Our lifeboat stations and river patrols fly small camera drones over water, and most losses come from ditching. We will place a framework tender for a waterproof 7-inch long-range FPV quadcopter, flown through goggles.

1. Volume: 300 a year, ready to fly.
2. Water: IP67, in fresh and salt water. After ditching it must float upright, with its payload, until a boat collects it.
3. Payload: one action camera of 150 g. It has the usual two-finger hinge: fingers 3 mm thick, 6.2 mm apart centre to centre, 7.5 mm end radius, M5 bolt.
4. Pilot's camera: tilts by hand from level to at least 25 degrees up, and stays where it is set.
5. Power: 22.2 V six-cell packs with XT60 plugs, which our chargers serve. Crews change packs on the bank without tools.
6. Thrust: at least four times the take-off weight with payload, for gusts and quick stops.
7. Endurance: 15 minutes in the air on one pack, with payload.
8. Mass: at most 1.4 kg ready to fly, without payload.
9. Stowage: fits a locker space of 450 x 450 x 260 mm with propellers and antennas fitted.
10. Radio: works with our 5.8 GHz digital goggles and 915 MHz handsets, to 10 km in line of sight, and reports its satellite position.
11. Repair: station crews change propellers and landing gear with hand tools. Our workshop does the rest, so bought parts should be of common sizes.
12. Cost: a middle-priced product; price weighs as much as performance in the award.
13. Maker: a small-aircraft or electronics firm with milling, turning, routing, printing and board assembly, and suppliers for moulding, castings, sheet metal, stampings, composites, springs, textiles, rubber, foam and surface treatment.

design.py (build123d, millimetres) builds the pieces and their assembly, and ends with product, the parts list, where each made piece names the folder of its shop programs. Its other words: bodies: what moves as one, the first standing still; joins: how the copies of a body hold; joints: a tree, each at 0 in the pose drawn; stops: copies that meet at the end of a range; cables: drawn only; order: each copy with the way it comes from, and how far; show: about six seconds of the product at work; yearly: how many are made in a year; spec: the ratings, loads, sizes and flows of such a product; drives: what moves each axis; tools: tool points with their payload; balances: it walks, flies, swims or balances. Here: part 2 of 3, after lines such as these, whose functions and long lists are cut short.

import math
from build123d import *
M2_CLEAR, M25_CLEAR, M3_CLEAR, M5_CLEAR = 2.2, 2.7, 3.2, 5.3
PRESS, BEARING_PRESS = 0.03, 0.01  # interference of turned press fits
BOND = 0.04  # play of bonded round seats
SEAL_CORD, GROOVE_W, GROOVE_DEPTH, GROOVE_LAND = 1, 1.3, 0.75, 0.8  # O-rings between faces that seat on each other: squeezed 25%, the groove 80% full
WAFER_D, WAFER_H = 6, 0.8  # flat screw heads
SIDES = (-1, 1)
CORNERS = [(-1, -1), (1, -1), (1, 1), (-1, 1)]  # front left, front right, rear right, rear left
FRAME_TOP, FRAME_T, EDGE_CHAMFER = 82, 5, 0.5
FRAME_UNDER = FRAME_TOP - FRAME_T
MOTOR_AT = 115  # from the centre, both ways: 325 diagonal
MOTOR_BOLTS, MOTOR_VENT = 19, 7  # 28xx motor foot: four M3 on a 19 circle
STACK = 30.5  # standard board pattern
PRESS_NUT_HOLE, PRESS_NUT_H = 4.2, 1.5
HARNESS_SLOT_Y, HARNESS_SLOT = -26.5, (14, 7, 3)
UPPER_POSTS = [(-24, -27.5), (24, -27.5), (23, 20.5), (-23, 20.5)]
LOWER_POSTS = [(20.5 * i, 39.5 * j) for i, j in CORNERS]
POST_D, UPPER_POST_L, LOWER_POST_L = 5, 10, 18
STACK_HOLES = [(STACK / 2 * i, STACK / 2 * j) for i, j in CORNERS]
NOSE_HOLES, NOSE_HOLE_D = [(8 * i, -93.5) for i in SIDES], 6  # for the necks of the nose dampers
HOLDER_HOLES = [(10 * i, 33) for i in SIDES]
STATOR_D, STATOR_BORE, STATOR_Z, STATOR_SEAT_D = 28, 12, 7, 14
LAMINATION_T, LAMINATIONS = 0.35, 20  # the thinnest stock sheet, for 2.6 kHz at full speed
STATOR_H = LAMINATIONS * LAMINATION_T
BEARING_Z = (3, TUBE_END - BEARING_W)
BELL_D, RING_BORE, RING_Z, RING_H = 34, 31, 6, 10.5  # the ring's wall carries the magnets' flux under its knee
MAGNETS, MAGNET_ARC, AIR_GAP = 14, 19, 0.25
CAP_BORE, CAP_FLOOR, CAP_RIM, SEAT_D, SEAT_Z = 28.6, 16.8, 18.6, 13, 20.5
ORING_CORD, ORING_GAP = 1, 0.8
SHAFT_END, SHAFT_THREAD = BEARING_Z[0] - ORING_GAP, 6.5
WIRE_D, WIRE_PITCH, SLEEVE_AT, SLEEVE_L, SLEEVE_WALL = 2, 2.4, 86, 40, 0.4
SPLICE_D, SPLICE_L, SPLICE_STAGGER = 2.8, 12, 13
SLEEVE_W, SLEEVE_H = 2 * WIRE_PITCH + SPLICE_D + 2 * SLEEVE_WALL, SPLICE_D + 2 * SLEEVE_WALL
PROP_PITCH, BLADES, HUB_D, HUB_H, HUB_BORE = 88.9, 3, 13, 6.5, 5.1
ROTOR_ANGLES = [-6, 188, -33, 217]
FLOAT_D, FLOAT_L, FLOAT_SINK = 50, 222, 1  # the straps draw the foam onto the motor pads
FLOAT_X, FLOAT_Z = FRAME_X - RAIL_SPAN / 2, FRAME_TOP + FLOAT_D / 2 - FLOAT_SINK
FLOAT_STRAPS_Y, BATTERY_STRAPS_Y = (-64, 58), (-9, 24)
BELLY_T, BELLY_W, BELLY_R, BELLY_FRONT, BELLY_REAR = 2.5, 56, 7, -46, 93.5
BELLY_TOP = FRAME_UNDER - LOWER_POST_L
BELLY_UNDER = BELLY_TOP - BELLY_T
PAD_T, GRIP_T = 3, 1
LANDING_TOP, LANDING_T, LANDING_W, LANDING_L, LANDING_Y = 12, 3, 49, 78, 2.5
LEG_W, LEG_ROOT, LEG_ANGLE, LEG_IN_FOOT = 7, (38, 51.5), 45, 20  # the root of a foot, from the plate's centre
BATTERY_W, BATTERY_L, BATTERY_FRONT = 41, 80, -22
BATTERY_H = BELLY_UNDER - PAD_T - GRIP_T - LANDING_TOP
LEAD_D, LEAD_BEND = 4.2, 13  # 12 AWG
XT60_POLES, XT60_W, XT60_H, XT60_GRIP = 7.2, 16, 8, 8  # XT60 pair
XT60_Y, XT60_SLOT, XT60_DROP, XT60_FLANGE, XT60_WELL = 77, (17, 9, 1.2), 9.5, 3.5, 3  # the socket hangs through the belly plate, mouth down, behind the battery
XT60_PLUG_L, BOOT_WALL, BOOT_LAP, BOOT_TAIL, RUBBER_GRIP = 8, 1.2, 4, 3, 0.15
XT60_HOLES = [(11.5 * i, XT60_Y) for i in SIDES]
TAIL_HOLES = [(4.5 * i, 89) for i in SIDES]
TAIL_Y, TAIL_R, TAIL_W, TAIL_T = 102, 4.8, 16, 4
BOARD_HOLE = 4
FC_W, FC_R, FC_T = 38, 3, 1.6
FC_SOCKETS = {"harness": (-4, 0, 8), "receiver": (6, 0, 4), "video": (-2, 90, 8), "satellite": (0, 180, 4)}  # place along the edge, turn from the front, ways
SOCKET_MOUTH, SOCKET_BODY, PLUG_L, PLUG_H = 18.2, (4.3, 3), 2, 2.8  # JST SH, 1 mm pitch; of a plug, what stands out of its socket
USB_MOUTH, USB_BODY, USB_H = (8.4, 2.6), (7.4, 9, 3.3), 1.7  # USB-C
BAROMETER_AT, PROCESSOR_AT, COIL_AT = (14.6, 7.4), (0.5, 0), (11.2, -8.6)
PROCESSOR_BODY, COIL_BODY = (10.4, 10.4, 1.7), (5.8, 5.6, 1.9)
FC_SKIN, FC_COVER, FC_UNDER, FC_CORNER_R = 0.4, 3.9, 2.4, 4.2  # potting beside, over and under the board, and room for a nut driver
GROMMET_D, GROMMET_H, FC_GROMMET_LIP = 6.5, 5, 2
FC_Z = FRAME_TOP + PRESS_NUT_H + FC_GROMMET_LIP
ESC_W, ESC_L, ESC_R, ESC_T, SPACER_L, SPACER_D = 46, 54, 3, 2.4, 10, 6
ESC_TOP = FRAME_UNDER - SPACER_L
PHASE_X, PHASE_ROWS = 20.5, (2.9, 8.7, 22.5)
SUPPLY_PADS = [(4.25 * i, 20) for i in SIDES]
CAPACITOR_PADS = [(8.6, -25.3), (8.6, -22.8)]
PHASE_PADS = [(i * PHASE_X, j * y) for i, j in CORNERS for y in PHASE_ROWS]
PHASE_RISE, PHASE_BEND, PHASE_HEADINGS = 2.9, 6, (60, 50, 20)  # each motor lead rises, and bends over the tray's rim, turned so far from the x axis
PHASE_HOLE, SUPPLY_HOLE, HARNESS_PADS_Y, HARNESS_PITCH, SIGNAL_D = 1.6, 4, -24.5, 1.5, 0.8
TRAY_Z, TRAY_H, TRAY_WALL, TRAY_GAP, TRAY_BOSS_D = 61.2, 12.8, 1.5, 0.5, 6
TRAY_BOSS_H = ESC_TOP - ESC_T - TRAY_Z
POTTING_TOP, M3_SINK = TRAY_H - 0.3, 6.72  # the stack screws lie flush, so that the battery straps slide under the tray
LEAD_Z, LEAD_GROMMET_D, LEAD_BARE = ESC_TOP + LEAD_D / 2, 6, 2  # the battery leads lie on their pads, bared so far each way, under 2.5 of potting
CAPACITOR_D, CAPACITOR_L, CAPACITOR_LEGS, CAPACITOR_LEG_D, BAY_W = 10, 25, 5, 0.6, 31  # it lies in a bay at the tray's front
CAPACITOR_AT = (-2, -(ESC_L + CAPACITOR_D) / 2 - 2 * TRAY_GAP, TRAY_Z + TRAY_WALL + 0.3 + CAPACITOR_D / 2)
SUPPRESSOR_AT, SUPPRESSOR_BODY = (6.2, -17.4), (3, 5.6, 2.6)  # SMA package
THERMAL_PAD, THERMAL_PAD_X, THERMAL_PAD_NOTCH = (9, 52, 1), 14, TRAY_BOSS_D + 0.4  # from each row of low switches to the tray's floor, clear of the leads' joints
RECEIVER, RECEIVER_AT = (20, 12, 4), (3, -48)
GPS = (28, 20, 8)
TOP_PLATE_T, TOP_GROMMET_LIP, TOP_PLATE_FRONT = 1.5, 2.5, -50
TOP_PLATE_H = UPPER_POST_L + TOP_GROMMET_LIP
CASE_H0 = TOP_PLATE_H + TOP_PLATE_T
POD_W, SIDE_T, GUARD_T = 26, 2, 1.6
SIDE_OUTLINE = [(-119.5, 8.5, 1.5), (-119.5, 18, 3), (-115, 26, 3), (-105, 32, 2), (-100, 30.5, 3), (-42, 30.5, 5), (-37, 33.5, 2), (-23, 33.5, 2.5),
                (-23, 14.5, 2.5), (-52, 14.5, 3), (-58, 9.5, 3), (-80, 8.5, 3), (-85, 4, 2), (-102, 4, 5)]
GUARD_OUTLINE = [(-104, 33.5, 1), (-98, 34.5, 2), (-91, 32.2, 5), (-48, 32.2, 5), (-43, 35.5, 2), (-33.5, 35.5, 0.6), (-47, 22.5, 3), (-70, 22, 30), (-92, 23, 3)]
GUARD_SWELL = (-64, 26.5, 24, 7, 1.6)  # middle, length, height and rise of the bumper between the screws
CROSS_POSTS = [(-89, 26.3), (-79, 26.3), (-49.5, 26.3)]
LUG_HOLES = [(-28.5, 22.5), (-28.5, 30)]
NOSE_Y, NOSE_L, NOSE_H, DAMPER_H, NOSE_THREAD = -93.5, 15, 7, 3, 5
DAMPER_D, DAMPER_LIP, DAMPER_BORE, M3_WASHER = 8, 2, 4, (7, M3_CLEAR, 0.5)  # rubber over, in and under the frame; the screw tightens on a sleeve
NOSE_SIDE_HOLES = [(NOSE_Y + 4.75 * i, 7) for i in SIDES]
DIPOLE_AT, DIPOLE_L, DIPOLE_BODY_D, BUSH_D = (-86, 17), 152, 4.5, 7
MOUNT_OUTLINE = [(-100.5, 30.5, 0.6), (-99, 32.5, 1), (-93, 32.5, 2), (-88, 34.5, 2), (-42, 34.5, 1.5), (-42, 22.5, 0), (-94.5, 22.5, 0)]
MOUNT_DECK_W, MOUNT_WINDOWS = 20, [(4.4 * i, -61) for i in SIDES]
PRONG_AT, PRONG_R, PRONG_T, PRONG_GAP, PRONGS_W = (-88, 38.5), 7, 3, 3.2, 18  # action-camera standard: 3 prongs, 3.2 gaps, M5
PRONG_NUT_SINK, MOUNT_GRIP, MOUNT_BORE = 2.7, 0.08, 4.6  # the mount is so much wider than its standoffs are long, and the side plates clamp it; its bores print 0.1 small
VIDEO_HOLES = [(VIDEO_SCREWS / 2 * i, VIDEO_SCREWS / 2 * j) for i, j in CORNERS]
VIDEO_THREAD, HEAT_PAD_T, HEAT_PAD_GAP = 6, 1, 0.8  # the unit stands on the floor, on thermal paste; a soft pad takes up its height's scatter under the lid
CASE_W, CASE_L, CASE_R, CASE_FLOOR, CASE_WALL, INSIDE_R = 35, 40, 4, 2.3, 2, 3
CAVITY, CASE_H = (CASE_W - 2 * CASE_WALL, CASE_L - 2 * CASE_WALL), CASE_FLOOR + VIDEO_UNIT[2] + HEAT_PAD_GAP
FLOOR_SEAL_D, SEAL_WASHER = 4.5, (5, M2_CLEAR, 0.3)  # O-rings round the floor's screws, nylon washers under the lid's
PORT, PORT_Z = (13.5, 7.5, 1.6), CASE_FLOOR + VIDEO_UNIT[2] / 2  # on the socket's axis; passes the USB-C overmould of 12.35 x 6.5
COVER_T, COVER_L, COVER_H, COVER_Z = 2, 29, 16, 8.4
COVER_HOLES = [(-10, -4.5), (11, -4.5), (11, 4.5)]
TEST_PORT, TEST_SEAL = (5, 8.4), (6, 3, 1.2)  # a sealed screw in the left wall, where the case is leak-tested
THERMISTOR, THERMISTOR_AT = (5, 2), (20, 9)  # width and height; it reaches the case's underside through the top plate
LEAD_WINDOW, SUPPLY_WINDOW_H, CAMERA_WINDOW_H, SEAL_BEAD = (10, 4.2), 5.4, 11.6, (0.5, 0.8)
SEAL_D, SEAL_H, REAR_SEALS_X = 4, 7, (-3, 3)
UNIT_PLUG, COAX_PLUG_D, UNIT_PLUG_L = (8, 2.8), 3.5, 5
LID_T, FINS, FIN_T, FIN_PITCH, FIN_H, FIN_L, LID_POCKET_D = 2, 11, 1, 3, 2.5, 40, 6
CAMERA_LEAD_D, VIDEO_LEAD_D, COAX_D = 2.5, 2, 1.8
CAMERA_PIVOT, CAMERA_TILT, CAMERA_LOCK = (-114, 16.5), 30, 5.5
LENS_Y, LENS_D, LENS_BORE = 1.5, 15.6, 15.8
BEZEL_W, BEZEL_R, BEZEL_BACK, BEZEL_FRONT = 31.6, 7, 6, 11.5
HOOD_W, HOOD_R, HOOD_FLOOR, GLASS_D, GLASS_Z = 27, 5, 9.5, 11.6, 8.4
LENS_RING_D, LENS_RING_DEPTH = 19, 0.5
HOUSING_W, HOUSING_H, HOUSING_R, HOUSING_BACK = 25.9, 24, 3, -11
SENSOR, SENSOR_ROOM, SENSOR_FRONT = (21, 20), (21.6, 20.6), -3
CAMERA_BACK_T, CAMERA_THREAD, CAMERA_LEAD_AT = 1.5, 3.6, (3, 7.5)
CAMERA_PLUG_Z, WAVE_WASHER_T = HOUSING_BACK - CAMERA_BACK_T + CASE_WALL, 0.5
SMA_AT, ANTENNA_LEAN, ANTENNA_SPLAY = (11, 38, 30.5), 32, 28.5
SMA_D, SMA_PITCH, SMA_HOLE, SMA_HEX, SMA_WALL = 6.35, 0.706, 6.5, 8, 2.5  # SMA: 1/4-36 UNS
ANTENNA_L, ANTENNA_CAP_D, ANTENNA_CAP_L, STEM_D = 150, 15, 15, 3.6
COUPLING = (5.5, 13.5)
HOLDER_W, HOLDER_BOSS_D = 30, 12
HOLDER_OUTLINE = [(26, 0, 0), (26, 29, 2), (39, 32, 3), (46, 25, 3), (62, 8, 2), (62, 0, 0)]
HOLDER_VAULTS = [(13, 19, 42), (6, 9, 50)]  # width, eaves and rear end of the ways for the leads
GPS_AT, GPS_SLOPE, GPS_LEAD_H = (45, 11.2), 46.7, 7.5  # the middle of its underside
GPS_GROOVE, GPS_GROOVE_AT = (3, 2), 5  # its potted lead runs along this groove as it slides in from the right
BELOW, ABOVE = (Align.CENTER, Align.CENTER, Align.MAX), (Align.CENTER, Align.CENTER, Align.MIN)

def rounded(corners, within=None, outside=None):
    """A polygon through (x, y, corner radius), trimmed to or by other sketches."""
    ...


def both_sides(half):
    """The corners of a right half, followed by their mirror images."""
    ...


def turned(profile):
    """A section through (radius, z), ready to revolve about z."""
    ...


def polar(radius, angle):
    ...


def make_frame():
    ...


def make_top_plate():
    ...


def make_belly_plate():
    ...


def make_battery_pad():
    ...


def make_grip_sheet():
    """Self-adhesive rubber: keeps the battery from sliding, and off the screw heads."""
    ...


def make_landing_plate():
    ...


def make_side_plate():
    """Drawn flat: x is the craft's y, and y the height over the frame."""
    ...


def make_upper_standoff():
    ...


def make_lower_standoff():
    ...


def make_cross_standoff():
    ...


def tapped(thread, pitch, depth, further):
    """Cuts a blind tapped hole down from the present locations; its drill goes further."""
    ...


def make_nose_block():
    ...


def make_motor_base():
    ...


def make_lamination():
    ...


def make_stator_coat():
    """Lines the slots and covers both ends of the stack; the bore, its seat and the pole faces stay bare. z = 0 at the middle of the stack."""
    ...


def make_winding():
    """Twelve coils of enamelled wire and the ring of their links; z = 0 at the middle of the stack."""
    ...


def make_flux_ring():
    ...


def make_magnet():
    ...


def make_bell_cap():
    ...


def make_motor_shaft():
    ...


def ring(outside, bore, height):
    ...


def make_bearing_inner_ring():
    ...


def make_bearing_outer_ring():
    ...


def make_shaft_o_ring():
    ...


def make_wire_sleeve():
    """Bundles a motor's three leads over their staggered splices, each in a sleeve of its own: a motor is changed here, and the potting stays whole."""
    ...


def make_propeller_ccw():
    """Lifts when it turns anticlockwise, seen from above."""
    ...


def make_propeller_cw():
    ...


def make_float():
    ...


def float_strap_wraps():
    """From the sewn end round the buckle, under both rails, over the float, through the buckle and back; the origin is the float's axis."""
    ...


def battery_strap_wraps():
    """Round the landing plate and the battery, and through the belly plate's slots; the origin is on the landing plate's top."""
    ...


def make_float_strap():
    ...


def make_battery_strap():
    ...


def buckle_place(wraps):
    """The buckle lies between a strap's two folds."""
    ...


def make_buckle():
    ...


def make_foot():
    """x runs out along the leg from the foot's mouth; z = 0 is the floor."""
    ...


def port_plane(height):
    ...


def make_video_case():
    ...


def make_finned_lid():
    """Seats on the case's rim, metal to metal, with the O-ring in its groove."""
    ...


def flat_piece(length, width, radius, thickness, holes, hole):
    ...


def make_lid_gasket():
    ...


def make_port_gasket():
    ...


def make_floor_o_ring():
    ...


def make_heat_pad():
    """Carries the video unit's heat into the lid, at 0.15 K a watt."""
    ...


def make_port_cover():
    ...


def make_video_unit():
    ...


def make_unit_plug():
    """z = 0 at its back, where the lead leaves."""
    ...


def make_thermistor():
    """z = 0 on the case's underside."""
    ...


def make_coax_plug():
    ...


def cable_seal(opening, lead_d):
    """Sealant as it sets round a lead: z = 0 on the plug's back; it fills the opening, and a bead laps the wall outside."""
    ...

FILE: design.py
# ================================================================ flight camera
def make_camera_housing():
    with BuildPart() as housing:
        with BuildSketch(Plane.XY.offset(BEZEL_BACK)), Locations((0, LENS_Y)):
            RectangleRounded(BEZEL_W, BEZEL_W, BEZEL_R)
        extrude(amount=BEZEL_FRONT - BEZEL_BACK)
        chamfer(housing.edges().group_by(Axis.Z)[-1], 0.6)
        with BuildSketch(Plane.XY.offset(HOUSING_BACK)), Locations((0, LENS_Y)):
            RectangleRounded(HOUSING_W, HOUSING_H, HOUSING_R)
        extrude(amount=BEZEL_BACK - HOUSING_BACK)
        with BuildSketch(Plane.XY.offset(HOOD_FLOOR)), Locations((0, LENS_Y)):
            RectangleRounded(HOOD_W, HOOD_W, HOOD_R)
        extrude(amount=BEZEL_FRONT, mode=Mode.SUBTRACT)
        with BuildSketch(Plane.XY.offset(HOOD_FLOOR - 1)), Locations((0, LENS_Y)):
            RectangleRounded(*SENSOR_ROOM, INSIDE_R)
        extrude(amount=BEZEL_FRONT, mode=Mode.SUBTRACT)
        with BuildSketch(Plane.XY.offset(SENSOR_FRONT)), Locations((0, LENS_Y)):
            RectangleRounded(*SENSOR_ROOM, INSIDE_R)
        extrude(amount=HOUSING_BACK, mode=Mode.SUBTRACT)
        with Locations((0, LENS_Y, HOOD_FLOOR - 1)):
            CounterBoreHole(LENS_BORE / 2, LENS_RING_D / 2, LENS_RING_DEPTH)
        with Locations([Pos(i * HOUSING_W / 2, y, 0) * Rot(0, 90 * i, 0) for i in SIDES for y in (0, CAMERA_LOCK)]):
            tapped(2, 0.4, CAMERA_THREAD, 0.7)
    return housing.part


def make_camera_back():
    with BuildPart() as back:
        with BuildSketch(), Locations((0, LENS_Y)):
            RectangleRounded(HOUSING_W, HOUSING_H, HOUSING_R)
        extrude(amount=-CAMERA_BACK_T)
        with BuildSketch(), Locations((0, LENS_Y)):
            RectangleRounded(SENSOR_ROOM[0] - 0.2, SENSOR_ROOM[1] - 0.2, INSIDE_R)  # spigot
        extrude(amount=1)
        with BuildSketch(), Locations(CAMERA_LEAD_AT):
            SlotOverall(*LEAD_WINDOW)  # passes the lead's plug
        extrude(amount=CAMERA_BACK_T, both=True, mode=Mode.SUBTRACT)
    return back.part


def make_camera_module():
    with BuildPart() as module:
        with BuildSketch(Plane.XY.offset(SENSOR_FRONT)):
            RectangleRounded(*SENSOR, INSIDE_R)
        extrude(amount=HOUSING_BACK + 1 - SENSOR_FRONT)
        front, seat = HOOD_FLOOR + 0.5, GLASS_D / 2 + 0.05
        revolve(turned([(0, SENSOR_FRONT), (LENS_D / 2, SENSOR_FRONT), (LENS_D / 2, front - 0.4), (LENS_D / 2 - 0.4, front), (seat + 0.6, front), (seat, front - 0.6), (seat, GLASS_Z), (0, GLASS_Z)]), Axis.Z)
        with Locations((CAMERA_LEAD_AT[0], CAMERA_LEAD_AT[1] - LENS_Y, CAMERA_PLUG_Z)):
            Box(*UNIT_PLUG, UNIT_PLUG_L, align=ABOVE, mode=Mode.SUBTRACT)  # the lead's socket
    return module.part


def make_camera_window():
    with BuildPart() as glass:
        with BuildSketch(Plane.XZ):
            with BuildLine():
                Polyline((0, 2), (0, 0), (GLASS_D / 2, 0), (GLASS_D / 2, 0.7))
                TangentArc((0, 2), (GLASS_D / 2, 0.7), tangent=(1, 0))
            make_face()
        revolve(axis=Axis.Z)
    return glass.part


# ================================================================ printed pieces
def make_action_mount():
    width, bottom, deck = POD_W + MOUNT_GRIP, MOUNT_OUTLINE[-1][1], MOUNT_OUTLINE[3][1]
    y, h = PRONG_AT
    with BuildPart() as mount:
        extrude(Plane.YZ * rounded(MOUNT_OUTLINE), width / 2, both=True)
        section = rounded(both_sides([(width / 2, bottom, 0), (width / 2, deck - 3, 0), (MOUNT_DECK_W / 2, deck, 0)]))
        extrude(Plane.XZ * section, 120, both=True, mode=Mode.INTERSECT)
        with BuildSketch(Plane.YZ):
            with Locations(PRONG_AT):
                Circle(PRONG_R)
            Polygon((y - PRONG_R, h), (y - PRONG_R, deck - 3), (y + 2 * PRONG_R, deck - 3), (y + 2 * PRONG_R, deck), (y + polar(PRONG_R, 45)[0], h + polar(PRONG_R, 45)[1]), align=None)
        extrude(amount=PRONGS_W / 2, both=True)
        with Locations((0, -61, deck)):
            Box(PRONG_T, 34, 1.6)  # spine
        for i in SIDES:
            with BuildSketch(Plane.YZ.offset(i * (PRONG_T + PRONG_GAP) / 2)):
                with Locations(PRONG_AT):
                    Circle(7.7)  # clears a camera's fingers of R7.5
                with Locations((y, deck + 10)):
                    Rectangle(30, 20)
            extrude(amount=PRONG_GAP / 2, both=True, mode=Mode.SUBTRACT)
        with BuildSketch(Plane.XY.offset(bottom)), Locations([(i * 6, -64.5) for i in SIDES]):
            RectangleRounded(9, 21, 1.5)  # hollow under the deck
        extrude(amount=deck - 2 - bottom, mode=Mode.SUBTRACT)
        with BuildSketch(Plane.XY.offset(bottom)), Locations(*MOUNT_WINDOWS):
            RectangleRounded(5.4, 6, 2)
        extrude(amount=20, mode=Mode.SUBTRACT)
        with BuildSketch(Plane.YZ):
            with Locations(*CROSS_POSTS):
                Circle(MOUNT_BORE / 2)
            with Locations(PRONG_AT):
                Circle(M5_CLEAR / 2)
        extrude(amount=width, both=True, mode=Mode.SUBTRACT)
        with BuildSketch(Plane.YZ.offset(PRONGS_W / 2 - PRONG_NUT_SINK)), Locations(PRONG_AT):
            RegularPolygon(4 + BOND, 6, major_radius=False, rotation=30)  # the nut is bonded in, and stays when the bolt is out
        extrude(amount=width, mode=Mode.SUBTRACT)
        with Locations(Pos(-PRONGS_W / 2, y, h) * Rot(0, -90, 0)):
            CounterSinkHole(M5_CLEAR / 2, 5.6, depth=4, counter_sink_angle=90)
    return mount.part


def make_right_guard():
    """Drawn flat like the side plate, whose upper edge it caps; z = 0 on the plate's inner face."""
    y, h, length, height, rise = GUARD_SWELL
    with BuildPart() as guard:
        extrude(rounded(GUARD_OUTLINE), SIDE_T + GUARD_T, dir=(0, 0, 1))
        for lift, taper in ((0, 0), (rise, 1)):
            with BuildSketch(Plane.XY.offset(SIDE_T + GUARD_T + lift)), Locations((y, h)):
                Ellipse(length / 2 - 3 * rise * taper, height / 2 - rise * taper)
        loft()
        extrude(rounded(SIDE_OUTLINE), SIDE_T, dir=(0, 0, 1), mode=Mode.SUBTRACT)
        with Locations(*CROSS_POSTS):
            Hole(M25_CLEAR / 2)
    return guard.part


def make_left_guard():
    right = make_right_guard()
    with BuildPart() as guard:
        add(right)
        mirror(about=Plane.XY, mode=Mode.REPLACE)
    return guard.part


def make_dipole_bush():
    bore, neck = DIPOLE_BODY_D / 2 + BOND, BUSH_D / 2 - BOND
    with BuildPart() as bush:
        revolve(turned([(bore, -3.4), (neck - 0.4, -3.4), (neck, -3), (neck, 0), (neck + 0.9, 0), (neck + 0.9, 1), (bore, 1)]), Axis.Z)
    return bush.part


def sma_place(side):
    """On the holder's boss, z along the antenna."""
    return Pos(side * SMA_AT[0], *SMA_AT[1:]) * Rot(-ANTENNA_LEAN, 0, 0) * Rot(0, side * ANTENNA_SPLAY, 0)


GPS_PLACE = Pos(0, *GPS_AT) * Rot(-GPS_SLOPE, 0, 0)


def make_antenna_holder():
    with BuildPart() as holder:
        extrude(Plane.YZ * rounded(HOLDER_OUTLINE), HOLDER_W / 2, both=True)
        for i in SIDES:
            with Locations(sma_place(i)):
                Cylinder(HOLDER_BOSS_D / 2, 12, align=BELOW)
        for i in SIDES:
            with Locations(sma_place(i)):
                Cylinder(HOLDER_BOSS_D / 2 + 1, 15, align=ABOVE, mode=Mode.SUBTRACT)
                Cylinder(SMA_HOLE / 2, 2 * SMA_WALL + 1, mode=Mode.SUBTRACT)
            with BuildSketch(Plane(sma_place(i)).offset(-SMA_WALL)):
                RegularPolygon(SMA_HEX / 2 + 0.2, 6, major_radius=False)  # keys the socket
            extrude(amount=-36, mode=Mode.SUBTRACT)
        with Locations(GPS_PLACE):
            Box(HOLDER_W, GPS[1] + 0.5, GPS[2] + 0.3, align=ABOVE, mode=Mode.SUBTRACT)
        with Locations(GPS_PLACE * Pos(HOLDER_W / 4, GPS_GROOVE_AT)):
            Box(HOLDER_W / 2, *GPS_GROOVE, align=BELOW, mode=Mode.SUBTRACT)
        for width, eaves, end in HOLDER_VAULTS:
            with BuildSketch(Plane.XZ.offset(-end)):
                Polygon((-width / 2, 0), (width / 2, 0), (width / 2, eaves), (0, eaves + 0.6 * width), (-width / 2, eaves), align=None)
            extrude(amount=end, mode=Mode.SUBTRACT)
        with Locations((0, 43, 3.6)):
            Box(HOLDER_W, 7, 2, mode=Mode.SUBTRACT)  # cable-tie slot
        with Locations(*HOLDER_HOLES):
            Cylinder(2.3 / 2, 10, align=ABOVE, mode=Mode.SUBTRACT)
    return holder.part


def make_tail_mount():
    """Three prongs for an accessory, whose fingers take the place of the two spacers; the origin is on their bolt."""
    front, step = TAIL_HOLES[0][1] - 4 - TAIL_Y, BELLY_REAR + 0.3 - TAIL_Y
    with BuildPart() as mount:
        with BuildSketch(Plane.YZ):
            Circle(TAIL_R)
            Polygon((0, TAIL_R), (front, TAIL_R), (front, TAIL_R - TAIL_T), (step, TAIL_R - TAIL_T), (step, -2), (0, -TAIL_R), align=None)
            Circle(M3_CLEAR / 2, mode=Mode.SUBTRACT)
        extrude(amount=TAIL_W / 2, both=True)
        with Locations([(i * PRONG_GAP, 0) for i in SIDES]):
            Box(PRONG_GAP, 2 * TAIL_R + 1, 3 * TAIL_R, mode=Mode.SUBTRACT)
        with Locations([(x, y - TAIL_Y) for x, y in TAIL_HOLES]):
            Hole(M3_CLEAR / 2)
    return mount.part


# ================================================================ boards and their tray
def make_flight_controller():
    return flat_piece(FC_W, FC_W, FC_R, FC_T, STACK_HOLES, BOARD_HOLE)


def socket_place(name):
    """At a socket's mouth on the flight controller; its leads leave along -y."""
    along, turn, _ = FC_SOCKETS[name]
    return Rot(0, 0, turn) * Pos(along, -SOCKET_MOUTH, FC_T)


def make_board_potting():
    """Cast round the flight controller in a rubber mould. Cores keep the sockets, the barometer and the four corners free;
    of the parts that it flows round, only the large ones are drawn"""
    with BuildPart() as potting:
        with BuildSketch(Plane.XY.offset(-FC_UNDER)):
            RectangleRounded(FC_W + 2 * FC_SKIN, FC_W + 2 * FC_SKIN, FC_R + FC_SKIN)
            with GridLocations(STACK + 2 * FC_CORNER_R, STACK + 2 * FC_CORNER_R, 2, 2):
                RectangleRounded(4 * FC_CORNER_R, 4 * FC_CORNER_R, FC_CORNER_R, mode=Mode.SUBTRACT)
        extrude(amount=FC_UNDER + FC_T + FC_COVER)
        Box(FC_W, FC_W, FC_T, align=ABOVE, mode=Mode.SUBTRACT)
        for name, (_, _, ways) in FC_SOCKETS.items():
            with Locations(socket_place(name)):
                Box(ways + 2, PLUG_L, PLUG_H, align=(Align.CENTER, Align.MAX, Align.MIN), mode=Mode.SUBTRACT)
                Box(ways + 2, *SOCKET_BODY, align=(Align.CENTER, Align.MIN, Align.MIN), mode=Mode.SUBTRACT)
        with Locations((*PROCESSOR_AT, FC_T)):
            Box(*PROCESSOR_BODY, align=ABOVE, mode=Mode.SUBTRACT)
        with Locations([(i * COIL_AT[0], COIL_AT[1]) for i in SIDES]):
            Box(*COIL_BODY, align=BELOW, mode=Mode.SUBTRACT)
        with Locations((-FC_W / 2, 0, FC_T)):
            Box(*USB_BODY, align=(Align.MIN, Align.CENTER, Align.MIN), mode=Mode.SUBTRACT)
        with BuildSketch(Plane.YZ.offset(-FC_W / 2 - FC_SKIN)), Locations((0, FC_T + USB_H)):
            SlotOverall(*USB_MOUTH)
        extrude(amount=FC_SKIN, mode=Mode.SUBTRACT)
        with Locations((*BAROMETER_AT, FC_T + 1)):
            Cylinder(0.8, FC_COVER, align=ABOVE, mode=Mode.SUBTRACT)
    return potting.part


def make_vent_patch():
    with BuildPart() as patch:
        Cylinder(3, 0.3, align=ABOVE)
    return patch.part


def make_usb_cap():
    with BuildPart() as cap:
        for grow, length in ((0.7, 4), (2, -1.5)):
            with BuildSketch():
                SlotOverall(USB_MOUTH[0] + grow, USB_MOUTH[1] + grow)
            extrude(amount=length)
    return cap.part


def signal_plug(ways):
    with BuildPart() as plug:
        Box(ways + 2, PLUG_L, PLUG_H, align=(Align.CENTER, Align.MAX, Align.MIN))
    return plug.part


def make_speed_controller():
    blank = flat_piece(ESC_W, ESC_L, ESC_R, ESC_T, STACK_HOLES, M3_CLEAR)
    with BuildPart() as board:
        add(blank)
        with Locations(*PHASE_PADS):
            Hole(PHASE_HOLE / 2)
        with Locations(*SUPPLY_PADS):
            Hole(SUPPLY_HOLE / 2)
    return board.part


def tray_plan(grow=0):
    """The room round the board and the capacitor, or the outline so far outside it."""
    x, y, bay, front = ESC_W / 2 + TRAY_GAP + grow, ESC_L / 2 + TRAY_GAP + grow, BAY_W / 2 + grow, CAPACITOR_AT[1] - CAPACITOR_D / 2 - TRAY_GAP - grow
    return rounded(both_sides([(bay, front, 2.5 + grow), (bay, -y, 4 - grow), (x, -y, ESC_R + TRAY_GAP + grow), (x, y, ESC_R + TRAY_GAP + grow)]))


def make_controller_tray():
    """Its rim is whole, so that it fills to the top; the battery leads leave through grommets."""
    with BuildPart() as tray:
        extrude(tray_plan(TRAY_WALL), TRAY_H, dir=(0, 0, 1))
        extrude(Plane.XY.offset(TRAY_WALL) * tray_plan(), TRAY_H, dir=(0, 0, 1), mode=Mode.SUBTRACT)
        with Locations(*STACK_HOLES):
            Cylinder(TRAY_BOSS_D / 2, TRAY_BOSS_H, align=ABOVE)
        with Locations([Pos(x, y) * Rot(180, 0, 0) for x, y in STACK_HOLES]):
            CounterSinkHole(M3_CLEAR / 2, M3_SINK / 2, counter_sink_angle=90)
        with Locations([Pos(x, ESC_L / 2 + TRAY_GAP, LEAD_Z - TRAY_Z) * Rot(-90, 0, 0) for x, _ in SUPPLY_PADS]):
            Cylinder(LEAD_GROMMET_D / 2, TRAY_WALL, align=ABOVE, mode=Mode.SUBTRACT)
    return tray.part


def make_thermal_pad():
    """The right one, as the board squeezes it; the tray's bosses locate it. The switches bed into it, and are not cut out of it"""
    with BuildPart() as pad:
        with BuildSketch():
            with Locations((THERMAL_PAD_X, 0)):
                RectangleRounded(*THERMAL_PAD)
            with Locations([(x + TRAY_BOSS_D / 2, y) for x, y in STACK_HOLES if x > 0]):
                SlotCenterToCenter(TRAY_BOSS_D, THERMAL_PAD_NOTCH, mode=Mode.SUBTRACT)
        extrude(amount=TRAY_BOSS_H - TRAY_WALL)
    return pad.part


def phase_rise(i, j, phase):
    """A motor lead's way up from its pad: places and directions there, and at the start, middle and end of its quarter circle."""
    x, y = polar(1, PHASE_HEADINGS[phase])
    pad, out, up = Vector(i * PHASE_X, j * PHASE_ROWS[phase], ESC_TOP), Vector(i * x, j * y), Vector(0, 0, 1)
    return [(pad, up)] + [(pad + up * PHASE_RISE + (out * (1 - cos) + up * sin) * PHASE_BEND, out * sin + up * cos) for cos, sin in (polar(1, turn) for turn in (0, 45, 90))]


def capacitor_leg(side):
    """Places and directions along a sleeved leg, from the can to its hole in the board."""
    root = Vector(CAPACITOR_AT) + Vector(CAPACITOR_L / 2, -side * CAPACITOR_LEGS / 2)
    bend = Vector(root.X + 2.5, -ESC_L / 2 - 1, ESC_TOP + 3 + side)
    return [(root, Vector(1, 0, 0)), (bend, Vector(0, 1, 0)), (Vector(*CAPACITOR_PADS[side > 0], ESC_TOP), Vector(0, 0, -1))]


def make_potting():
    """The compound as it sets over the board, the capacitor and every solder joint: only insulated wire leaves it.
    The board's low parts, which it flows round, are not cut out of it"""
    board, can = ESC_TOP - TRAY_Z, Pos(CAPACITOR_AT) * Pos(0, 0, -TRAY_Z) * make_capacitor()
    with BuildPart() as potting:
        extrude(Plane.XY.offset(TRAY_WALL) * tray_plan(), POTTING_TOP - TRAY_WALL, dir=(0, 0, 1))
        with BuildSketch(Plane.XY.offset(TRAY_BOSS_H)):
            RectangleRounded(ESC_W, ESC_L, ESC_R)
        extrude(amount=ESC_T, mode=Mode.SUBTRACT)
        with Locations(*STACK_HOLES):
            Hole(SPACER_D / 2)
        add(can, mode=Mode.SUBTRACT)
        with BuildSketch(Plane.XY.offset(TRAY_WALL)), GridLocations(2 * THERMAL_PAD_X, 0, 2, 1):
            RectangleRounded(*THERMAL_PAD)
        extrude(amount=TRAY_BOSS_H - TRAY_WALL, mode=Mode.SUBTRACT)
        with Locations((*SUPPRESSOR_AT, board)):
            Box(*SUPPRESSOR_BODY, align=ABOVE, mode=Mode.SUBTRACT)
        for leg in map(capacitor_leg, SIDES):
            path = Edge.make_spline([at - Vector(0, 0, TRAY_Z) for at, _ in leg], [way for _, way in leg])
            with BuildSketch(Plane(path @ 0, z_dir=path % 0)):
                Circle(CAPACITOR_LEG_D / 2)
            sweep(path=path, mode=Mode.SUBTRACT)
        with BuildSketch(Plane.XY.offset(board)), Locations((0, HARNESS_PADS_Y)), GridLocations(HARNESS_PITCH, 0, 8, 1):
            Circle(SIGNAL_D / 2)
        extrude(amount=TRAY_H, mode=Mode.SUBTRACT)
        with Locations([Pos(x, y - LEAD_BARE, LEAD_Z - TRAY_Z) * Rot(-90, 0, 0) for x, y in SUPPLY_PADS]):
            Cylinder(LEAD_D / 2 + BOND, ESC_L, align=ABOVE, mode=Mode.SUBTRACT)
        for rise in (phase_rise(i, j, phase) for i, j in CORNERS for phase in range(3)):
            pad, *bend = [at - Vector(0, 0, TRAY_Z) for at, _ in rise]
            path = Wire([Edge.make_line(pad, bend[0]), Edge.make_three_point_arc(*bend)])
            with BuildSketch(Plane(path @ 0)):
                Circle(WIRE_D / 2)
            sweep(path=path, mode=Mode.SUBTRACT)
    return potting.part


def make_lead_grommet():
    """Grips a battery lead in the tray's wall, and dams the compound; z = 0 on the wall's inner face."""
    bore, neck = LEAD_D / 2 - RUBBER_GRIP / 2, LEAD_GROMMET_D / 2 + RUBBER_GRIP
    with BuildPart() as part:
        revolve(turned([(bore, 0), (neck, 0), (neck, TRAY_WALL), (neck + 0.7, TRAY_WALL), (neck + 0.7, TRAY_WALL + 1), (bore, TRAY_WALL + 1)]), Axis.Z)
    return part.part


# ================================================================ bought units
def grommet(lip, groove):
    inner, neck, outer = 1.5, BOARD_HOLE / 2, GROMMET_D / 2
    with BuildPart() as part:
        revolve(turned([(inner, 0), (outer - 0.5, 0), (outer, 0.5), (outer, lip), (neck, lip), (neck, lip + groove), (outer, lip + groove), (outer, GROMMET_H), (inner, GROMMET_H)]), Axis.Z)
    return part.part


def make_nose_damper():
    """z = 0 on the frame's top."""
    inner, neck, outer, under = DAMPER_BORE / 2, NOSE_HOLE_D / 2, DAMPER_D / 2, -FRAME_T - DAMPER_LIP
    with BuildPart() as part:
        revolve(turned([(inner, under), (outer - 0.5, under), (outer, under + 0.5), (outer, -FRAME_T), (neck, -FRAME_T), (neck, 0), (outer, 0), (outer, DAMPER_H), (inner, DAMPER_H)]), Axis.Z)
    return part.part


def slot_liner(slot, depth):
    length, width, radius = slot
    with BuildPart() as liner:
        for grow, height in ((1, 0.8), (0, -depth)):
            with BuildSketch():
                RectangleRounded(length + 2 * grow, width + 2 * grow, radius + grow)
                RectangleRounded(length - 2, width - 2, radius - 1, mode=Mode.SUBTRACT)
            extrude(amount=height)
    return liner.part


def block(length, width, height, radius):
    with BuildPart() as part:
        Box(length, width, height, align=ABOVE)
        fillet(part.edges(), radius)
    return part.part


def make_battery():
    return block(BATTERY_W, BATTERY_L, BATTERY_H, 1.5)


def make_capacitor():
    with BuildPart() as can:
        Cylinder(CAPACITOR_D / 2, CAPACITOR_L, rotation=(0, 90, 0))
        fillet(can.edges().filter_by(GeomType.CIRCLE), 0.6)
    return can.part


def xt60_section(shrink):
    """The bevelled side keys the plug. On an XT60 it holds the minus pole, and the square side the plus."""
    x, y = XT60_W / 2 - shrink, XT60_H / 2 - shrink
    return rounded([(2 - x, -y, 0), (x, -y, 0), (x, y, 0), (2 - x, y, 0), (-x, y - 2, 0), (-x, 2 - y, 0)])


def make_battery_socket():
    """XT60 with ears; z = 0 under its flange. Its solder cups lie in a well at its back."""
    with BuildPart() as socket:
        extrude(xt60_section(0), XT60_DROP, dir=(0, 0, -1))
        with BuildSketch():
            SlotCenterToCenter(2 * XT60_HOLES[1][0], 6)
            RectangleRounded(XT60_W + 2, XT60_H + 2, 1)
        extrude(amount=XT60_FLANGE)
        extrude(Plane.XY.offset(-XT60_DROP) * xt60_section(1), XT60_GRIP, dir=(0, 0, 1), mode=Mode.SUBTRACT)
        with BuildSketch(Plane.XY.offset(XT60_FLANGE)):
            SlotCenterToCenter(XT60_POLES, XT60_H - 1)
        extrude(amount=-XT60_WELL, mode=Mode.SUBTRACT)
        with Locations([(x, 0) for x, _ in XT60_HOLES]):
            Hole(1.25)  # M2.5
    return socket.part


def make_socket_seal():
    """Fills the well over the solder cups, and laps the leads' insulation."""
    with BuildPart() as seal:
        with BuildSketch(Plane.XY.offset(XT60_FLANGE - XT60_WELL)):
            SlotCenterToCenter(XT60_POLES, XT60_H - 1)
        extrude(amount=XT60_WELL + 1)
        with GridLocations(XT60_POLES, 0, 2, 1):
            Hole(LEAD_D / 2)
    return seal.part


def make_battery_plug():
    """z = 0 at the socket's mouth."""
    with BuildPart() as plug:
        extrude(xt60_section(1 - PRESS / 2), XT60_GRIP, dir=(0, 0, 1))
        extrude(xt60_section(0), XT60_PLUG_L, dir=(0, 0, -1))
    return plug.part


def make_plug_boot():
    """Closes the plug's solder cups, and its skirt grips the socket, which seals the greased contacts."""
    with BuildPart() as boot:
        with BuildSketch(Plane.XY.offset(BOOT_LAP)):
            RectangleRounded(XT60_W + 2 * BOOT_WALL, XT60_H + 2 * BOOT_WALL, BOOT_WALL)
        extrude(amount=-BOOT_LAP - XT60_PLUG_L - BOOT_TAIL)
        extrude(xt60_section(2 * RUBBER_GRIP), BOOT_LAP, dir=(0, 0, 1), mode=Mode.SUBTRACT)
        extrude(xt60_section(0), XT60_PLUG_L, dir=(0, 0, -1), mode=Mode.SUBTRACT)
        with GridLocations(XT60_POLES, 0, 2, 1):
            Hole(LEAD_D / 2)
    return boot.part


def make_dipole():
    half, body = DIPOLE_L / 2, DIPOLE_BODY_D / 2
    end = [(body, 18), (1.3, 19.5), (0.8, 19.5), (0.8, half - 12.5), (1.8, half - 12), (1.8, half - 1), (1, half), (0, half)]
    with BuildPart() as dipole:
        revolve(turned([(r, -z) for r, z in reversed(end)] + end), Axis.Z)
    return dipole.part


def hexagon(across, bottom, top):
    with BuildPart() as part:
        with BuildSketch(Plane.XY.offset(bottom)):
            RegularPolygon(across / 2, 6, major_radius=False)
        extrude(amount=top - bottom)
        corner, cone = across * 0.6, across * 0.058
        revolve(turned([(0, bottom), (across / 2, bottom), (corner, bottom + cone), (corner, top - cone), (across / 2, top), (0, top)]), Axis.Z, mode=Mode.INTERSECT)
    return part.part


def make_sma_socket():
    flange = hexagon(SMA_HEX, -SMA_WALL - 2, -SMA_WALL)
    with BuildPart() as socket:
        add(flange)
        revolve(turned([(0, -9), (1.6, -9), (1.6, -SMA_WALL - 1), (SMA_D / 2, -SMA_WALL - 1), (SMA_D / 2, 9), (0, 9)]), Axis.Z)
    return socket.part


def make_antenna_coupling():
    body = hexagon(SMA_HEX, COUPLING[0] + 2, COUPLING[1])
    with BuildPart() as coupling:
        add(body)
        with Locations((0, 0, COUPLING[0])):
            Cylinder(SMA_HEX / 2 - 0.2, 3, align=ABOVE)
            Cylinder(SMA_D / 2, 9 - COUPLING[0], align=ABOVE, mode=Mode.SUBTRACT)
    return coupling.part


def make_antenna_stem():
    top = ANTENNA_L - ANTENNA_CAP_L - 2.5
    with BuildPart() as stem:
        revolve(turned([(0, COUPLING[1]), (2.7, COUPLING[1]), (2.7, 22), (2.3, 23), (2.3, 28.5), (STEM_D / 2, 28.5), (STEM_D / 2, top), (0, top)]), Axis.Z)
    return stem.part


def make_antenna_cap():
    with BuildPart() as cap:
        with Locations((0, 0, ANTENNA_L)):
            Cylinder(ANTENNA_CAP_D / 2, ANTENNA_CAP_L, align=BELOW)
            fillet(cap.edges().filter_by(GeomType.CIRCLE), 1.8)
            Cylinder(3.5, ANTENNA_CAP_L + 2.5, align=BELOW)
    return cap.part


# ================================================================ standard fasteners
def screw(d, length, head, key, key_floor):
    """head: its outline as (radius, z), from the shank up to the top."""
    with BuildPart() as part:
        revolve(turned([(0, -length), (0.38 * d, -length), (d / 2, 0.12 * d - length), *head, (0, head[-1][1])]), Axis.Z)
        with BuildSketch(Plane.XY.offset(key_floor)):
            RegularPolygon(key / 2, 6, major_radius=False)
        extrude(amount=d, mode=Mode.SUBTRACT)
    return part.part


def button_screw(d, length):
    head, height, key = {2.5: (4.7, 1.4, 1.5), 3: (5.7, 1.65, 2)}[d]
    with BuildPart() as part:
        with BuildSketch(Plane.XZ):
            with BuildLine():
                Polyline((0.25 * head, height), (0, height), (0, -length), (0.38 * d, -length), (d / 2, 0.12 * d - length), (d / 2, 0), (head / 2, 0), (head / 2, 0.15 * height))
                RadiusArc((0.25 * head, height), (head / 2, 0.15 * height), 0.6 * head)
            make_face()
        revolve(axis=Axis.Z)
        with BuildSketch(Plane.XY.offset(0.4 * height)):
            RegularPolygon(key / 2, 6, major_radius=False)
        extrude(amount=d, mode=Mode.SUBTRACT)
    return part.part


def wafer_screw(d, length):
    return screw(d, length, [(d / 2, 0), (WAFER_D / 2, 0), (WAFER_D / 2, WAFER_H - 0.2), (WAFER_D / 2 - 0.2, WAFER_H)], d - 1, -0.4)


def cap_screw(length):
    return screw(2, length, [(1, 0), (1.9, 0), (1.9, 1.8), (1.75, 2)], 1.5, 0.9)


def make_prong_bolt():
    return screw(5, 20, [(2.5, -3.1), (5.6, 0)], 3, -2.2)


def make_stack_screw():
    return screw(3, 30, [(1.5, 1.5 - M3_SINK / 2), (M3_SINK / 2, 0)], 2, -1.3)


def make_holder_screw():
    with BuildPart() as part:
        revolve(turned([(0, -13), (0.3, -13), (1.45, -10.7), (1.45, 0), (2.75, 0), (2.75, 1.4), (1.8, 2.4), (0, 2.4)]), Axis.Z)
        with Locations((0, 0, 2.4)):
            for turn in (0, 90):
                Box(3, 0.7, 2.6, rotation=(0, 0, turn), mode=Mode.SUBTRACT)
    return part.part


def nut(d, across, height, collar=0):
    body = hexagon(across, 0, height)
    with BuildPart() as part:
        add(body)
        if collar:
            with Locations((0, 0, height)):
                Cone(0.47 * across, 0.4 * across, collar, align=ABOVE)
        Hole(d / 2)
    return part.part


def make_press_nut():
    with BuildPart() as part:
        revolve(turned([(1.5, -0.9), (PRESS_NUT_HOLE / 2, -0.9), (PRESS_NUT_HOLE / 2, 0), (3.15, 0), (3.15, PRESS_NUT_H), (1.5, PRESS_NUT_H)]), Axis.Z)
    return part.part


# ================================================================ places
FLIP = Rot(180, 0, 0)
POD = Pos(0, 0, FRAME_TOP)
UPRIGHT = Plane.YZ.location  # a flat side piece, its thickness along +x
MOTORS = [Pos(i * MOTOR_AT, j * MOTOR_AT, FRAME_UNDER) * FLIP for i, j in CORNERS]
BELLS = [motor * Rot(0, 0, -angle) for motor, angle in zip(MOTORS, ROTOR_ANGLES)]
CASE = POD * Pos(0, 0, CASE_H0)
COVER_FACE = CASE * port_plane(COVER_Z).location
TEST_FACE = CASE * Pos(-CASE_W / 2, *TEST_PORT) * Rot(0, -90, 0)
CAMERA = POD * Pos(0, *CAMERA_PIVOT) * Rot(90 - CAMERA_TILT, 0, 0)
SMAS = [POD * sma_place(i) for i in SIDES]
TAIL = Pos(0, TAIL_Y, BELLY_TOP + TAIL_T - TAIL_R)
XT60 = Pos(0, XT60_Y, BELLY_TOP)

SLEEVES = [Pos(i * SLEEVE_AT, j * SLEEVE_AT, FRAME_UNDER - SLEEVE_H / 2) * Rot(0, 0, j * (90 - 45 * i)) for i, j in CORNERS]
FLOAT_STRAPS = [Pos(i * FLOAT_X, y, FLOAT_Z) * Rot(90, 0, 0) for i in SIDES for y in FLOAT_STRAPS_Y]
BATTERY_STRAPS = [Pos(0, y, LANDING_TOP) * Rot(90, turn, 0) for y, turn in zip(BATTERY_STRAPS_Y, (0, 180))]
FEET = [Pos(i * LEG_ROOT[0], LANDING_Y + j * LEG_ROOT[1], 0) * Rot(0, 0, j * (90 - i * (90 - LEG_ANGLE))) for i, j in CORNERS]
SIDE_FACE = POD_W / 2 + SIDE_T
CAMERA_SCREWS = [CAMERA * Pos(i * SIDE_FACE, y) * Rot(0, 90 * i, 0) for i in SIDES for y in (0, CAMERA_LOCK)]


def sideways(side, x, y, h):
    """On a face of the pod that looks outward."""
    return POD * Pos(side * x, y, h) * Rot(0, 90 * side, 0)


def seal_place(x, end, height):
    """On the inner face of the case's front or rear wall, looking out."""
    return CASE * Pos(x, end * CAVITY[1] / 2, height) * Rot(-90 * end, 0, 0)


SUPPLY_ENTRY, COAX_ENTRIES = seal_place(0, -1, SUPPLY_WINDOW_H), [seal_place(x, 1, SEAL_H) for x in REAR_SEALS_X]
CAMERA_ENTRIES = [seal_place(0, -1, CAMERA_WINDOW_H), CAMERA * Pos(*CAMERA_LEAD_AT, CAMERA_PLUG_Z) * FLIP]

if __name__ == "__main__":
    base, lamination, winding, flux_ring, magnet = make_motor_base(), make_lamination(), make_winding(), make_flux_ring(), make_magnet()
    cap, shaft, inner_ring, outer_ring, o_ring = make_bell_cap(), make_motor_shaft(), make_bearing_inner_ring(), make_bearing_outer_ring(), make_shaft_o_ring()
    clockwise, anticlockwise, sleeve = make_propeller_cw(), make_propeller_ccw(), make_wire_sleeve()
    upper_post, lower_post, cross_post, side_plate = make_upper_standoff(), make_lower_standoff(), make_cross_standoff(), make_side_plate()
    foam, float_strap, battery_strap, buckle, foot, bush = make_float(), make_float_strap(), make_battery_strap(), make_buckle(), make_foot(), make_dipole_bush()
    sma, sma_nut, coupling, stem, antenna_cap = make_sma_socket(), nut(SMA_D, SMA_HEX, 2), make_antenna_coupling(), make_antenna_stem(), make_antenna_cap()
    pod_grommet, board_grommet, damper = grommet(TOP_GROMMET_LIP, TOP_PLATE_T), grommet(FC_GROMMET_LIP, FC_T), make_nose_damper()
    m3 = {length: button_screw(3, length) for length in (8, 12, 16, 20)}
    wafer = {length: wafer_screw(3, length) for length in (3, 6, 10)}
    m25 = {length: button_screw(2.5, length) for length in (6, 8)}
    m2 = {length: cap_screw(length) for length in (5, 6, 8)}
    prop_nut, lock_nut, stack_nut, press_nut = nut(5, 8, 4.7, 1.5), nut(3, 5.5, 2.4, 1.6), nut(3, 5.5, 2.4), make_press_nut()
    shaft_washer, wave_washer = ring(6, M25_CLEAR, 0.5), ring(5, M2_CLEAR, WAVE_WASHER_T)
    spacer, tail_spacer = ring(SPACER_D, M3_CLEAR, SPACER_L), ring(6.4, M3_CLEAR, PRONG_GAP)
    serial_plug, stack_screw, thermal_pad = signal_plug(4), make_stack_screw(), make_thermal_pad()
    holder_screw, coax_seal, camera_seal = make_holder_screw(), cable_seal(Circle(SEAL_D / 2), COAX_D), cable_seal(SlotOverall(*LEAD_WINDOW), CAMERA_LEAD_D)
    stator_coat, splice, lead_grommet, unit_plug, coax_plug = make_stator_coat(), ring(SPLICE_D, WIRE_D, SPLICE_L), make_lead_grommet(), make_unit_plug(), make_coax_plug()
    floor_o_ring, seal_washer, cover_screw = make_floor_o_ring(), ring(*SEAL_WASHER), wafer_screw(2.5, 6)
    damper_sleeve, nose_washer = ring(DAMPER_BORE, 3.1, DAMPER_LIP + FRAME_T + DAMPER_H), ring(*M3_WASHER)

    assembly = Compound(children=[
        Pos(0, 0, FRAME_UNDER) * make_frame(),  # Frame-1
        *[Pos(x, y, FRAME_TOP) * press_nut for x, y in STACK_HOLES],  # Press nut
        *[motor * base for motor in MOTORS],  # Motor base
        *[motor * Pos(0, 0, STATOR_Z + k * LAMINATION_T) * lamination for motor in MOTORS for k in range(LAMINATIONS)],  # Lamination
        *[motor * Pos(0, 0, STATOR_Z + STATOR_H / 2) * stator_coat for motor in MOTORS],  # Stator coat
        *[motor * Pos(0, 0, STATOR_Z + STATOR_H / 2) * winding for motor in MOTORS],  # Winding
        *[motor * Pos(0, 0, z) * outer_ring for motor in MOTORS for z in BEARING_Z],  # Bearing outer ring
        *[motor * Pos(0, 0, z) * inner_ring for motor in MOTORS for z in BEARING_Z],  # Bearing inner ring
        *[bell * shaft for bell in BELLS],  # Motor shaft
        *[bell * cap for bell in BELLS],  # Bell cap
        *[bell * Pos(0, 0, RING_Z) * flux_ring for bell in BELLS],  # Flux ring
        *[bell * Pos(0, 0, STATOR_Z) * Rot(0, 0, 360 * k / MAGNETS) * magnet for bell in BELLS for k in range(MAGNETS)],  # Magnet
        *[bell * Pos(0, 0, SHAFT_END + ORING_GAP / 2) * o_ring for bell in BELLS],  # Shaft O-ring
        *[bell * Pos(0, 0, SHAFT_END) * FLIP * shaft_washer for bell in BELLS],  # Shaft washer
        *[bell * Pos(0, 0, SHAFT_END - 0.5) * FLIP * m25[6] for bell in BELLS],  # Shaft screw
        *[bell * Pos(0, 0, SEAT_Z) * FLIP * clockwise for bell in BELLS[0::2]],  # Propeller CW
        *[bell * Pos(0, 0, SEAT_Z) * FLIP * anticlockwise for bell in BELLS[1::2]],  # Propeller CCW
        *[bell * Pos(0, 0, SEAT_Z + HUB_H) * prop_nut for bell in BELLS],  # Propeller nut
        *[motor * Pos(*polar(MOTOR_BOLTS / 2, 90 * k), -FRAME_T) * FLIP * m3[8] for motor in MOTORS for k in range(4)],  # Motor screw
        *[place * sleeve for place in SLEEVES],  # Wire sleeve
        *[place * Pos(k * SPLICE_STAGGER - SPLICE_L / 2, k * WIRE_PITCH) * Rot(0, 90, 0) * splice for place in SLEEVES for k in (-1, 0, 1)],  # Splice sleeve

        Pos(0, 0, TRAY_Z) * make_controller_tray(),  # Controller tray-1
        *[Rot(0, 0, turn) * Pos(0, 0, TRAY_Z + TRAY_WALL) * thermal_pad for turn in (0, 180)],  # Thermal pad
        Pos(0, 0, ESC_TOP - ESC_T) * make_speed_controller(),  # Speed controller-1
        Pos(0, 0, TRAY_Z) * make_potting(),  # Potting-1
        *[Pos(x, y, ESC_TOP) * spacer for x, y in STACK_HOLES],  # Stack spacer
        *[Pos(x, y, TRAY_Z) * FLIP * stack_screw for x, y in STACK_HOLES],  # Stack screw
        Pos(CAPACITOR_AT) * make_capacitor(),  # Capacitor-1
        *[Pos(x, ESC_L / 2 + TRAY_GAP, LEAD_Z) * Rot(-90, 0, 0) * lead_grommet for x, _ in SUPPLY_PADS],  # Lead grommet
        Pos(0, 0, FC_Z) * make_flight_controller(),  # Flight controller-1
        *[Pos(x, y, FC_Z - FC_GROMMET_LIP) * board_grommet for x, y in STACK_HOLES],  # Board grommet
        *[Pos(x, y, FC_Z - FC_GROMMET_LIP + GROMMET_H) * stack_nut for x, y in STACK_HOLES],  # Stack nut
        Pos(0, 0, FC_Z) * make_board_potting(),  # Board potting-1
        Pos(*BAROMETER_AT, FC_Z + FC_T + FC_COVER) * make_vent_patch(),  # Vent patch-1
        Pos(-FC_W / 2 - FC_SKIN, 0, FC_Z + FC_T + USB_H) * UPRIGHT * make_usb_cap(),  # USB cap-1
        Pos(0, 0, FC_Z) * socket_place("harness") * signal_plug(8),  # Harness plug-1
        Pos(0, 0, FC_Z) * socket_place("video") * signal_plug(8),  # Video plug-1
        *[Pos(0, 0, FC_Z) * socket_place(name) * serial_plug for name in ("receiver", "satellite")],  # Serial plug
        POD * Pos(0, HARNESS_SLOT_Y) * slot_liner(HARNESS_SLOT, FRAME_T),  # Harness grommet-1
        POD * Pos(RECEIVER_AT) * block(*RECEIVER, 0.8),  # Receiver-1

        *[POD * Pos(x, y) * upper_post for x, y in UPPER_POSTS],  # Upper standoff
        *[Pos(x, y, FRAME_UNDER) * FLIP * m3[8] for x, y in UPPER_POSTS],  # Upper standoff screw
        *[POD * Pos(x, y, UPPER_POST_L) * pod_grommet for x, y in UPPER_POSTS],  # Pod grommet
        *[POD * Pos(x, y, UPPER_POST_L + GROMMET_H) * wafer[10] for x, y in UPPER_POSTS],  # Pod screw
        POD * Pos(0, 0, TOP_PLATE_H) * make_top_plate(),  # Top plate-1
        CASE * make_video_case(),  # Video case-1
        *[CASE * Pos(x, y, CASE_FLOOR - GROOVE_DEPTH / 2) * floor_o_ring for x, y in VIDEO_HOLES],  # Floor O-ring
        CASE * Pos(0, 0, CASE_FLOOR) * make_video_unit(),  # Video unit-1
        CASE * Pos(0, 0, CASE_H - (HEAT_PAD_GAP + HEAT_PAD_T) / 2) * make_heat_pad(),  # Heat pad-1
        CASE * Pos(0, 0, CASE_H) * make_lid_gasket(),  # Lid gasket-1
        CASE * Pos(0, 0, CASE_H) * make_finned_lid(),  # Finned lid-1
        *[CASE * Pos(x, y, CASE_H + LID_T) * seal_washer for x, y in VIDEO_HOLES],  # Lid washer
        *[CASE * Pos(x, y, CASE_H + LID_T + SEAL_WASHER[2]) * m2[8] for x, y in VIDEO_HOLES],  # Lid screw
        *[CASE * Pos(x, y, -TOP_PLATE_T) * FLIP * m2[8] for x, y in VIDEO_HOLES],  # Case screw
        CASE * Pos(*THERMISTOR_AT) * make_thermistor(),  # Thermistor-1
        CASE * port_plane(PORT_Z).location * FLIP * make_port_gasket(),  # Port gasket-1
        COVER_FACE * make_port_cover(),  # Port cover-1
        *[COVER_FACE * Pos(x, y, COVER_T) * cover_screw for x, y in COVER_HOLES],  # Cover screw
        TEST_FACE * ring(*TEST_SEAL),  # Test washer-1
        TEST_FACE * Pos(0, 0, TEST_SEAL[2]) * wafer[3],  # Test screw-1
        SUPPLY_ENTRY * unit_plug,  # Supply plug-1
        SUPPLY_ENTRY * cable_seal(SlotOverall(*LEAD_WINDOW), VIDEO_LEAD_D),  # Supply lead seal-1
        *[place * unit_plug for place in CAMERA_ENTRIES],  # Camera plug
        *[place * camera_seal for place in CAMERA_ENTRIES],  # Camera lead seal
        *[place * coax_plug for place in COAX_ENTRIES],  # Coax plug
        *[place * coax_seal for place in COAX_ENTRIES],  # Coax seal

        *[POD * Pos(x, 0, 0) * UPRIGHT * side_plate for x in (-SIDE_FACE, POD_W / 2)],  # Side plate
        *[sideways(i, SIDE_FACE, *at) * wafer[6] for i in SIDES for at in LUG_HOLES],  # Lug screw
        POD * Pos(0, NOSE_Y, DAMPER_H) * make_nose_block(),  # Nose block-1
        *[sideways(i, SIDE_FACE, *at) * m2[6] for i in SIDES for at in NOSE_SIDE_HOLES],  # Block screw
        *[POD * Pos(x, y) * damper for x, y in NOSE_HOLES],  # Nose damper
        *[Pos(x, y, FRAME_UNDER - DAMPER_LIP) * damper_sleeve for x, y in NOSE_HOLES],  # Damper sleeve
        *[Pos(x, y, FRAME_UNDER - DAMPER_LIP) * FLIP * nose_washer for x, y in NOSE_HOLES],  # Nose washer
        *[Pos(x, y, FRAME_UNDER - DAMPER_LIP - M3_WASHER[2]) * FLIP * m3[16] for x, y in NOSE_HOLES],  # Nose screw
        *[sideways(1, -POD_W / 2, *at) * cross_post for at in CROSS_POSTS],  # Cross standoff
        POD * make_action_mount(),  # Action mount-1
        sideways(-1, PRONGS_W / 2, *PRONG_AT) * make_prong_bolt(),  # Prong bolt-1
        sideways(1, PRONGS_W / 2 - PRONG_NUT_SINK, *PRONG_AT) * nut(5, 8, 4.7),  # Prong nut-1
        POD * Pos(-POD_W / 2, 0, 0) * UPRIGHT * make_left_guard(),  # Left guard-1
        POD * Pos(POD_W / 2, 0, 0) * UPRIGHT * make_right_guard(),  # Right guard-1
        *[sideways(i, SIDE_FACE + GUARD_T, *at) * m25[8] for i in SIDES for at in CROSS_POSTS],  # Guard screw
        *[sideways(i, SIDE_FACE, *DIPOLE_AT) * bush for i in SIDES],  # Dipole bush
        sideways(1, 0, *DIPOLE_AT) * make_dipole(),  # Dipole-1

        CAMERA * make_camera_housing(),  # Camera housing-1
        CAMERA * Pos(0, LENS_Y) * make_camera_module(),  # Camera module-1
        CAMERA * Pos(0, LENS_Y, GLASS_Z) * make_camera_window(),  # Camera window-1
        CAMERA * Pos(0, 0, HOUSING_BACK) * make_camera_back(),  # Camera back-1
        *[place * wave_washer for place in CAMERA_SCREWS],  # Wave washer
        *[place * Pos(0, 0, WAVE_WASHER_T) * m2[5] for place in CAMERA_SCREWS],  # Camera screw

        POD * make_antenna_holder(),  # Antenna holder-1
        *[Pos(x, y, FRAME_UNDER) * FLIP * holder_screw for x, y in HOLDER_HOLES],  # Holder screw
        POD * GPS_PLACE * block(*GPS, 0.8),  # Satellite receiver-1
        *[place * sma for place in SMAS],  # SMA socket
        *[place * sma_nut for place in SMAS],  # SMA nut
        *[place * coupling for place in SMAS],  # Antenna coupling
        *[place * stem for place in SMAS],  # Antenna stem
        *[place * antenna_cap for place in SMAS],  # Antenna cap

        *[Pos(x, y, BELLY_TOP) * lower_post for x, y in LOWER_POSTS],  # Lower standoff
        *[POD * Pos(x, y) * m3[12] for x, y in LOWER_POSTS],  # Lower standoff screw
        Pos(0, 0, BELLY_UNDER) * make_belly_plate(),  # Belly plate-1
        *[Pos(x, y, BELLY_UNDER) * FLIP * m3[8] for x, y in LOWER_POSTS],  # Belly screw
        Pos(0, 0, BELLY_UNDER - PAD_T) * make_battery_pad(),  # Battery pad-1
        Pos(0, 0, BELLY_UNDER - PAD_T - GRIP_T) * make_grip_sheet(),  # Grip sheet-1
        XT60 * make_battery_socket(),  # Battery socket-1
        *[Pos(x, y, BELLY_UNDER) * FLIP * m25[6] for x, y in XT60_HOLES],  # Socket screw
        XT60 * make_socket_seal(),  # Socket seal-1
        XT60 * Pos(0, 0, -XT60_DROP) * make_battery_plug(),  # Battery plug-1
        XT60 * Pos(0, 0, -XT60_DROP) * make_plug_boot(),  # Plug boot-1
        TAIL * make_tail_mount(),  # Tail mount-1
        *[Pos(x, y, BELLY_TOP + TAIL_T) * m3[12] for x, y in TAIL_HOLES],  # Tail screw
        *[Pos(x, y, BELLY_UNDER) * FLIP * lock_nut for x, y in TAIL_HOLES],  # Tail nut
        *[TAIL * Pos(i * PRONG_GAP / 2, 0) * Rot(0, 90 * i, 0) * tail_spacer for i in SIDES],  # Tail spacer
        TAIL * Pos(-TAIL_W / 2, 0) * Rot(0, -90, 0) * m3[20],  # Tail bolt-1
        TAIL * Pos(TAIL_W / 2, 0) * Rot(0, 90, 0) * lock_nut,  # Tail nut-3
        Pos(0, BATTERY_FRONT + BATTERY_L / 2, LANDING_TOP) * make_battery(),  # Battery-1
        Pos(0, LANDING_Y, LANDING_TOP - LANDING_T) * make_landing_plate(),  # Landing plate-1
        *[place * foot for place in FEET],  # Foot
        *[place * battery_strap for place in BATTERY_STRAPS],  # Battery strap

        *[Pos(i * FLOAT_X, -FLOAT_L / 2, FLOAT_Z) * Rot(-90, 0, 0) * foam for i in SIDES],  # Float
        *[place * float_strap for place in FLOAT_STRAPS],  # Float strap
        *[place * buckle_place(float_strap_wraps()) * buckle for place in FLOAT_STRAPS],  # Buckle
        *[place * buckle_place(battery_strap_wraps()) * buckle for place in BATTERY_STRAPS],  # Buckle
    ])


# ================================================================ product
def copies(name, count, first=1):
    return [f"{name}-{k}" for k in range(first, first + count)]


def point(place, *at):
    return [round(v, 2) for v in (place * Pos(*at)).position]


def way(place, *direction):
    return [round(v, 4) for v in (place * Pos(*direction)).position - place.position]


def thread(male, d, pitch, start, end):
    return {"male": male, "d": d, "pitch": pitch, "from": list(start), "to": list(end)}


def made(folder, material, finish, **more):
    return {"folder": folder, "material": material, "finish": finish, **more}
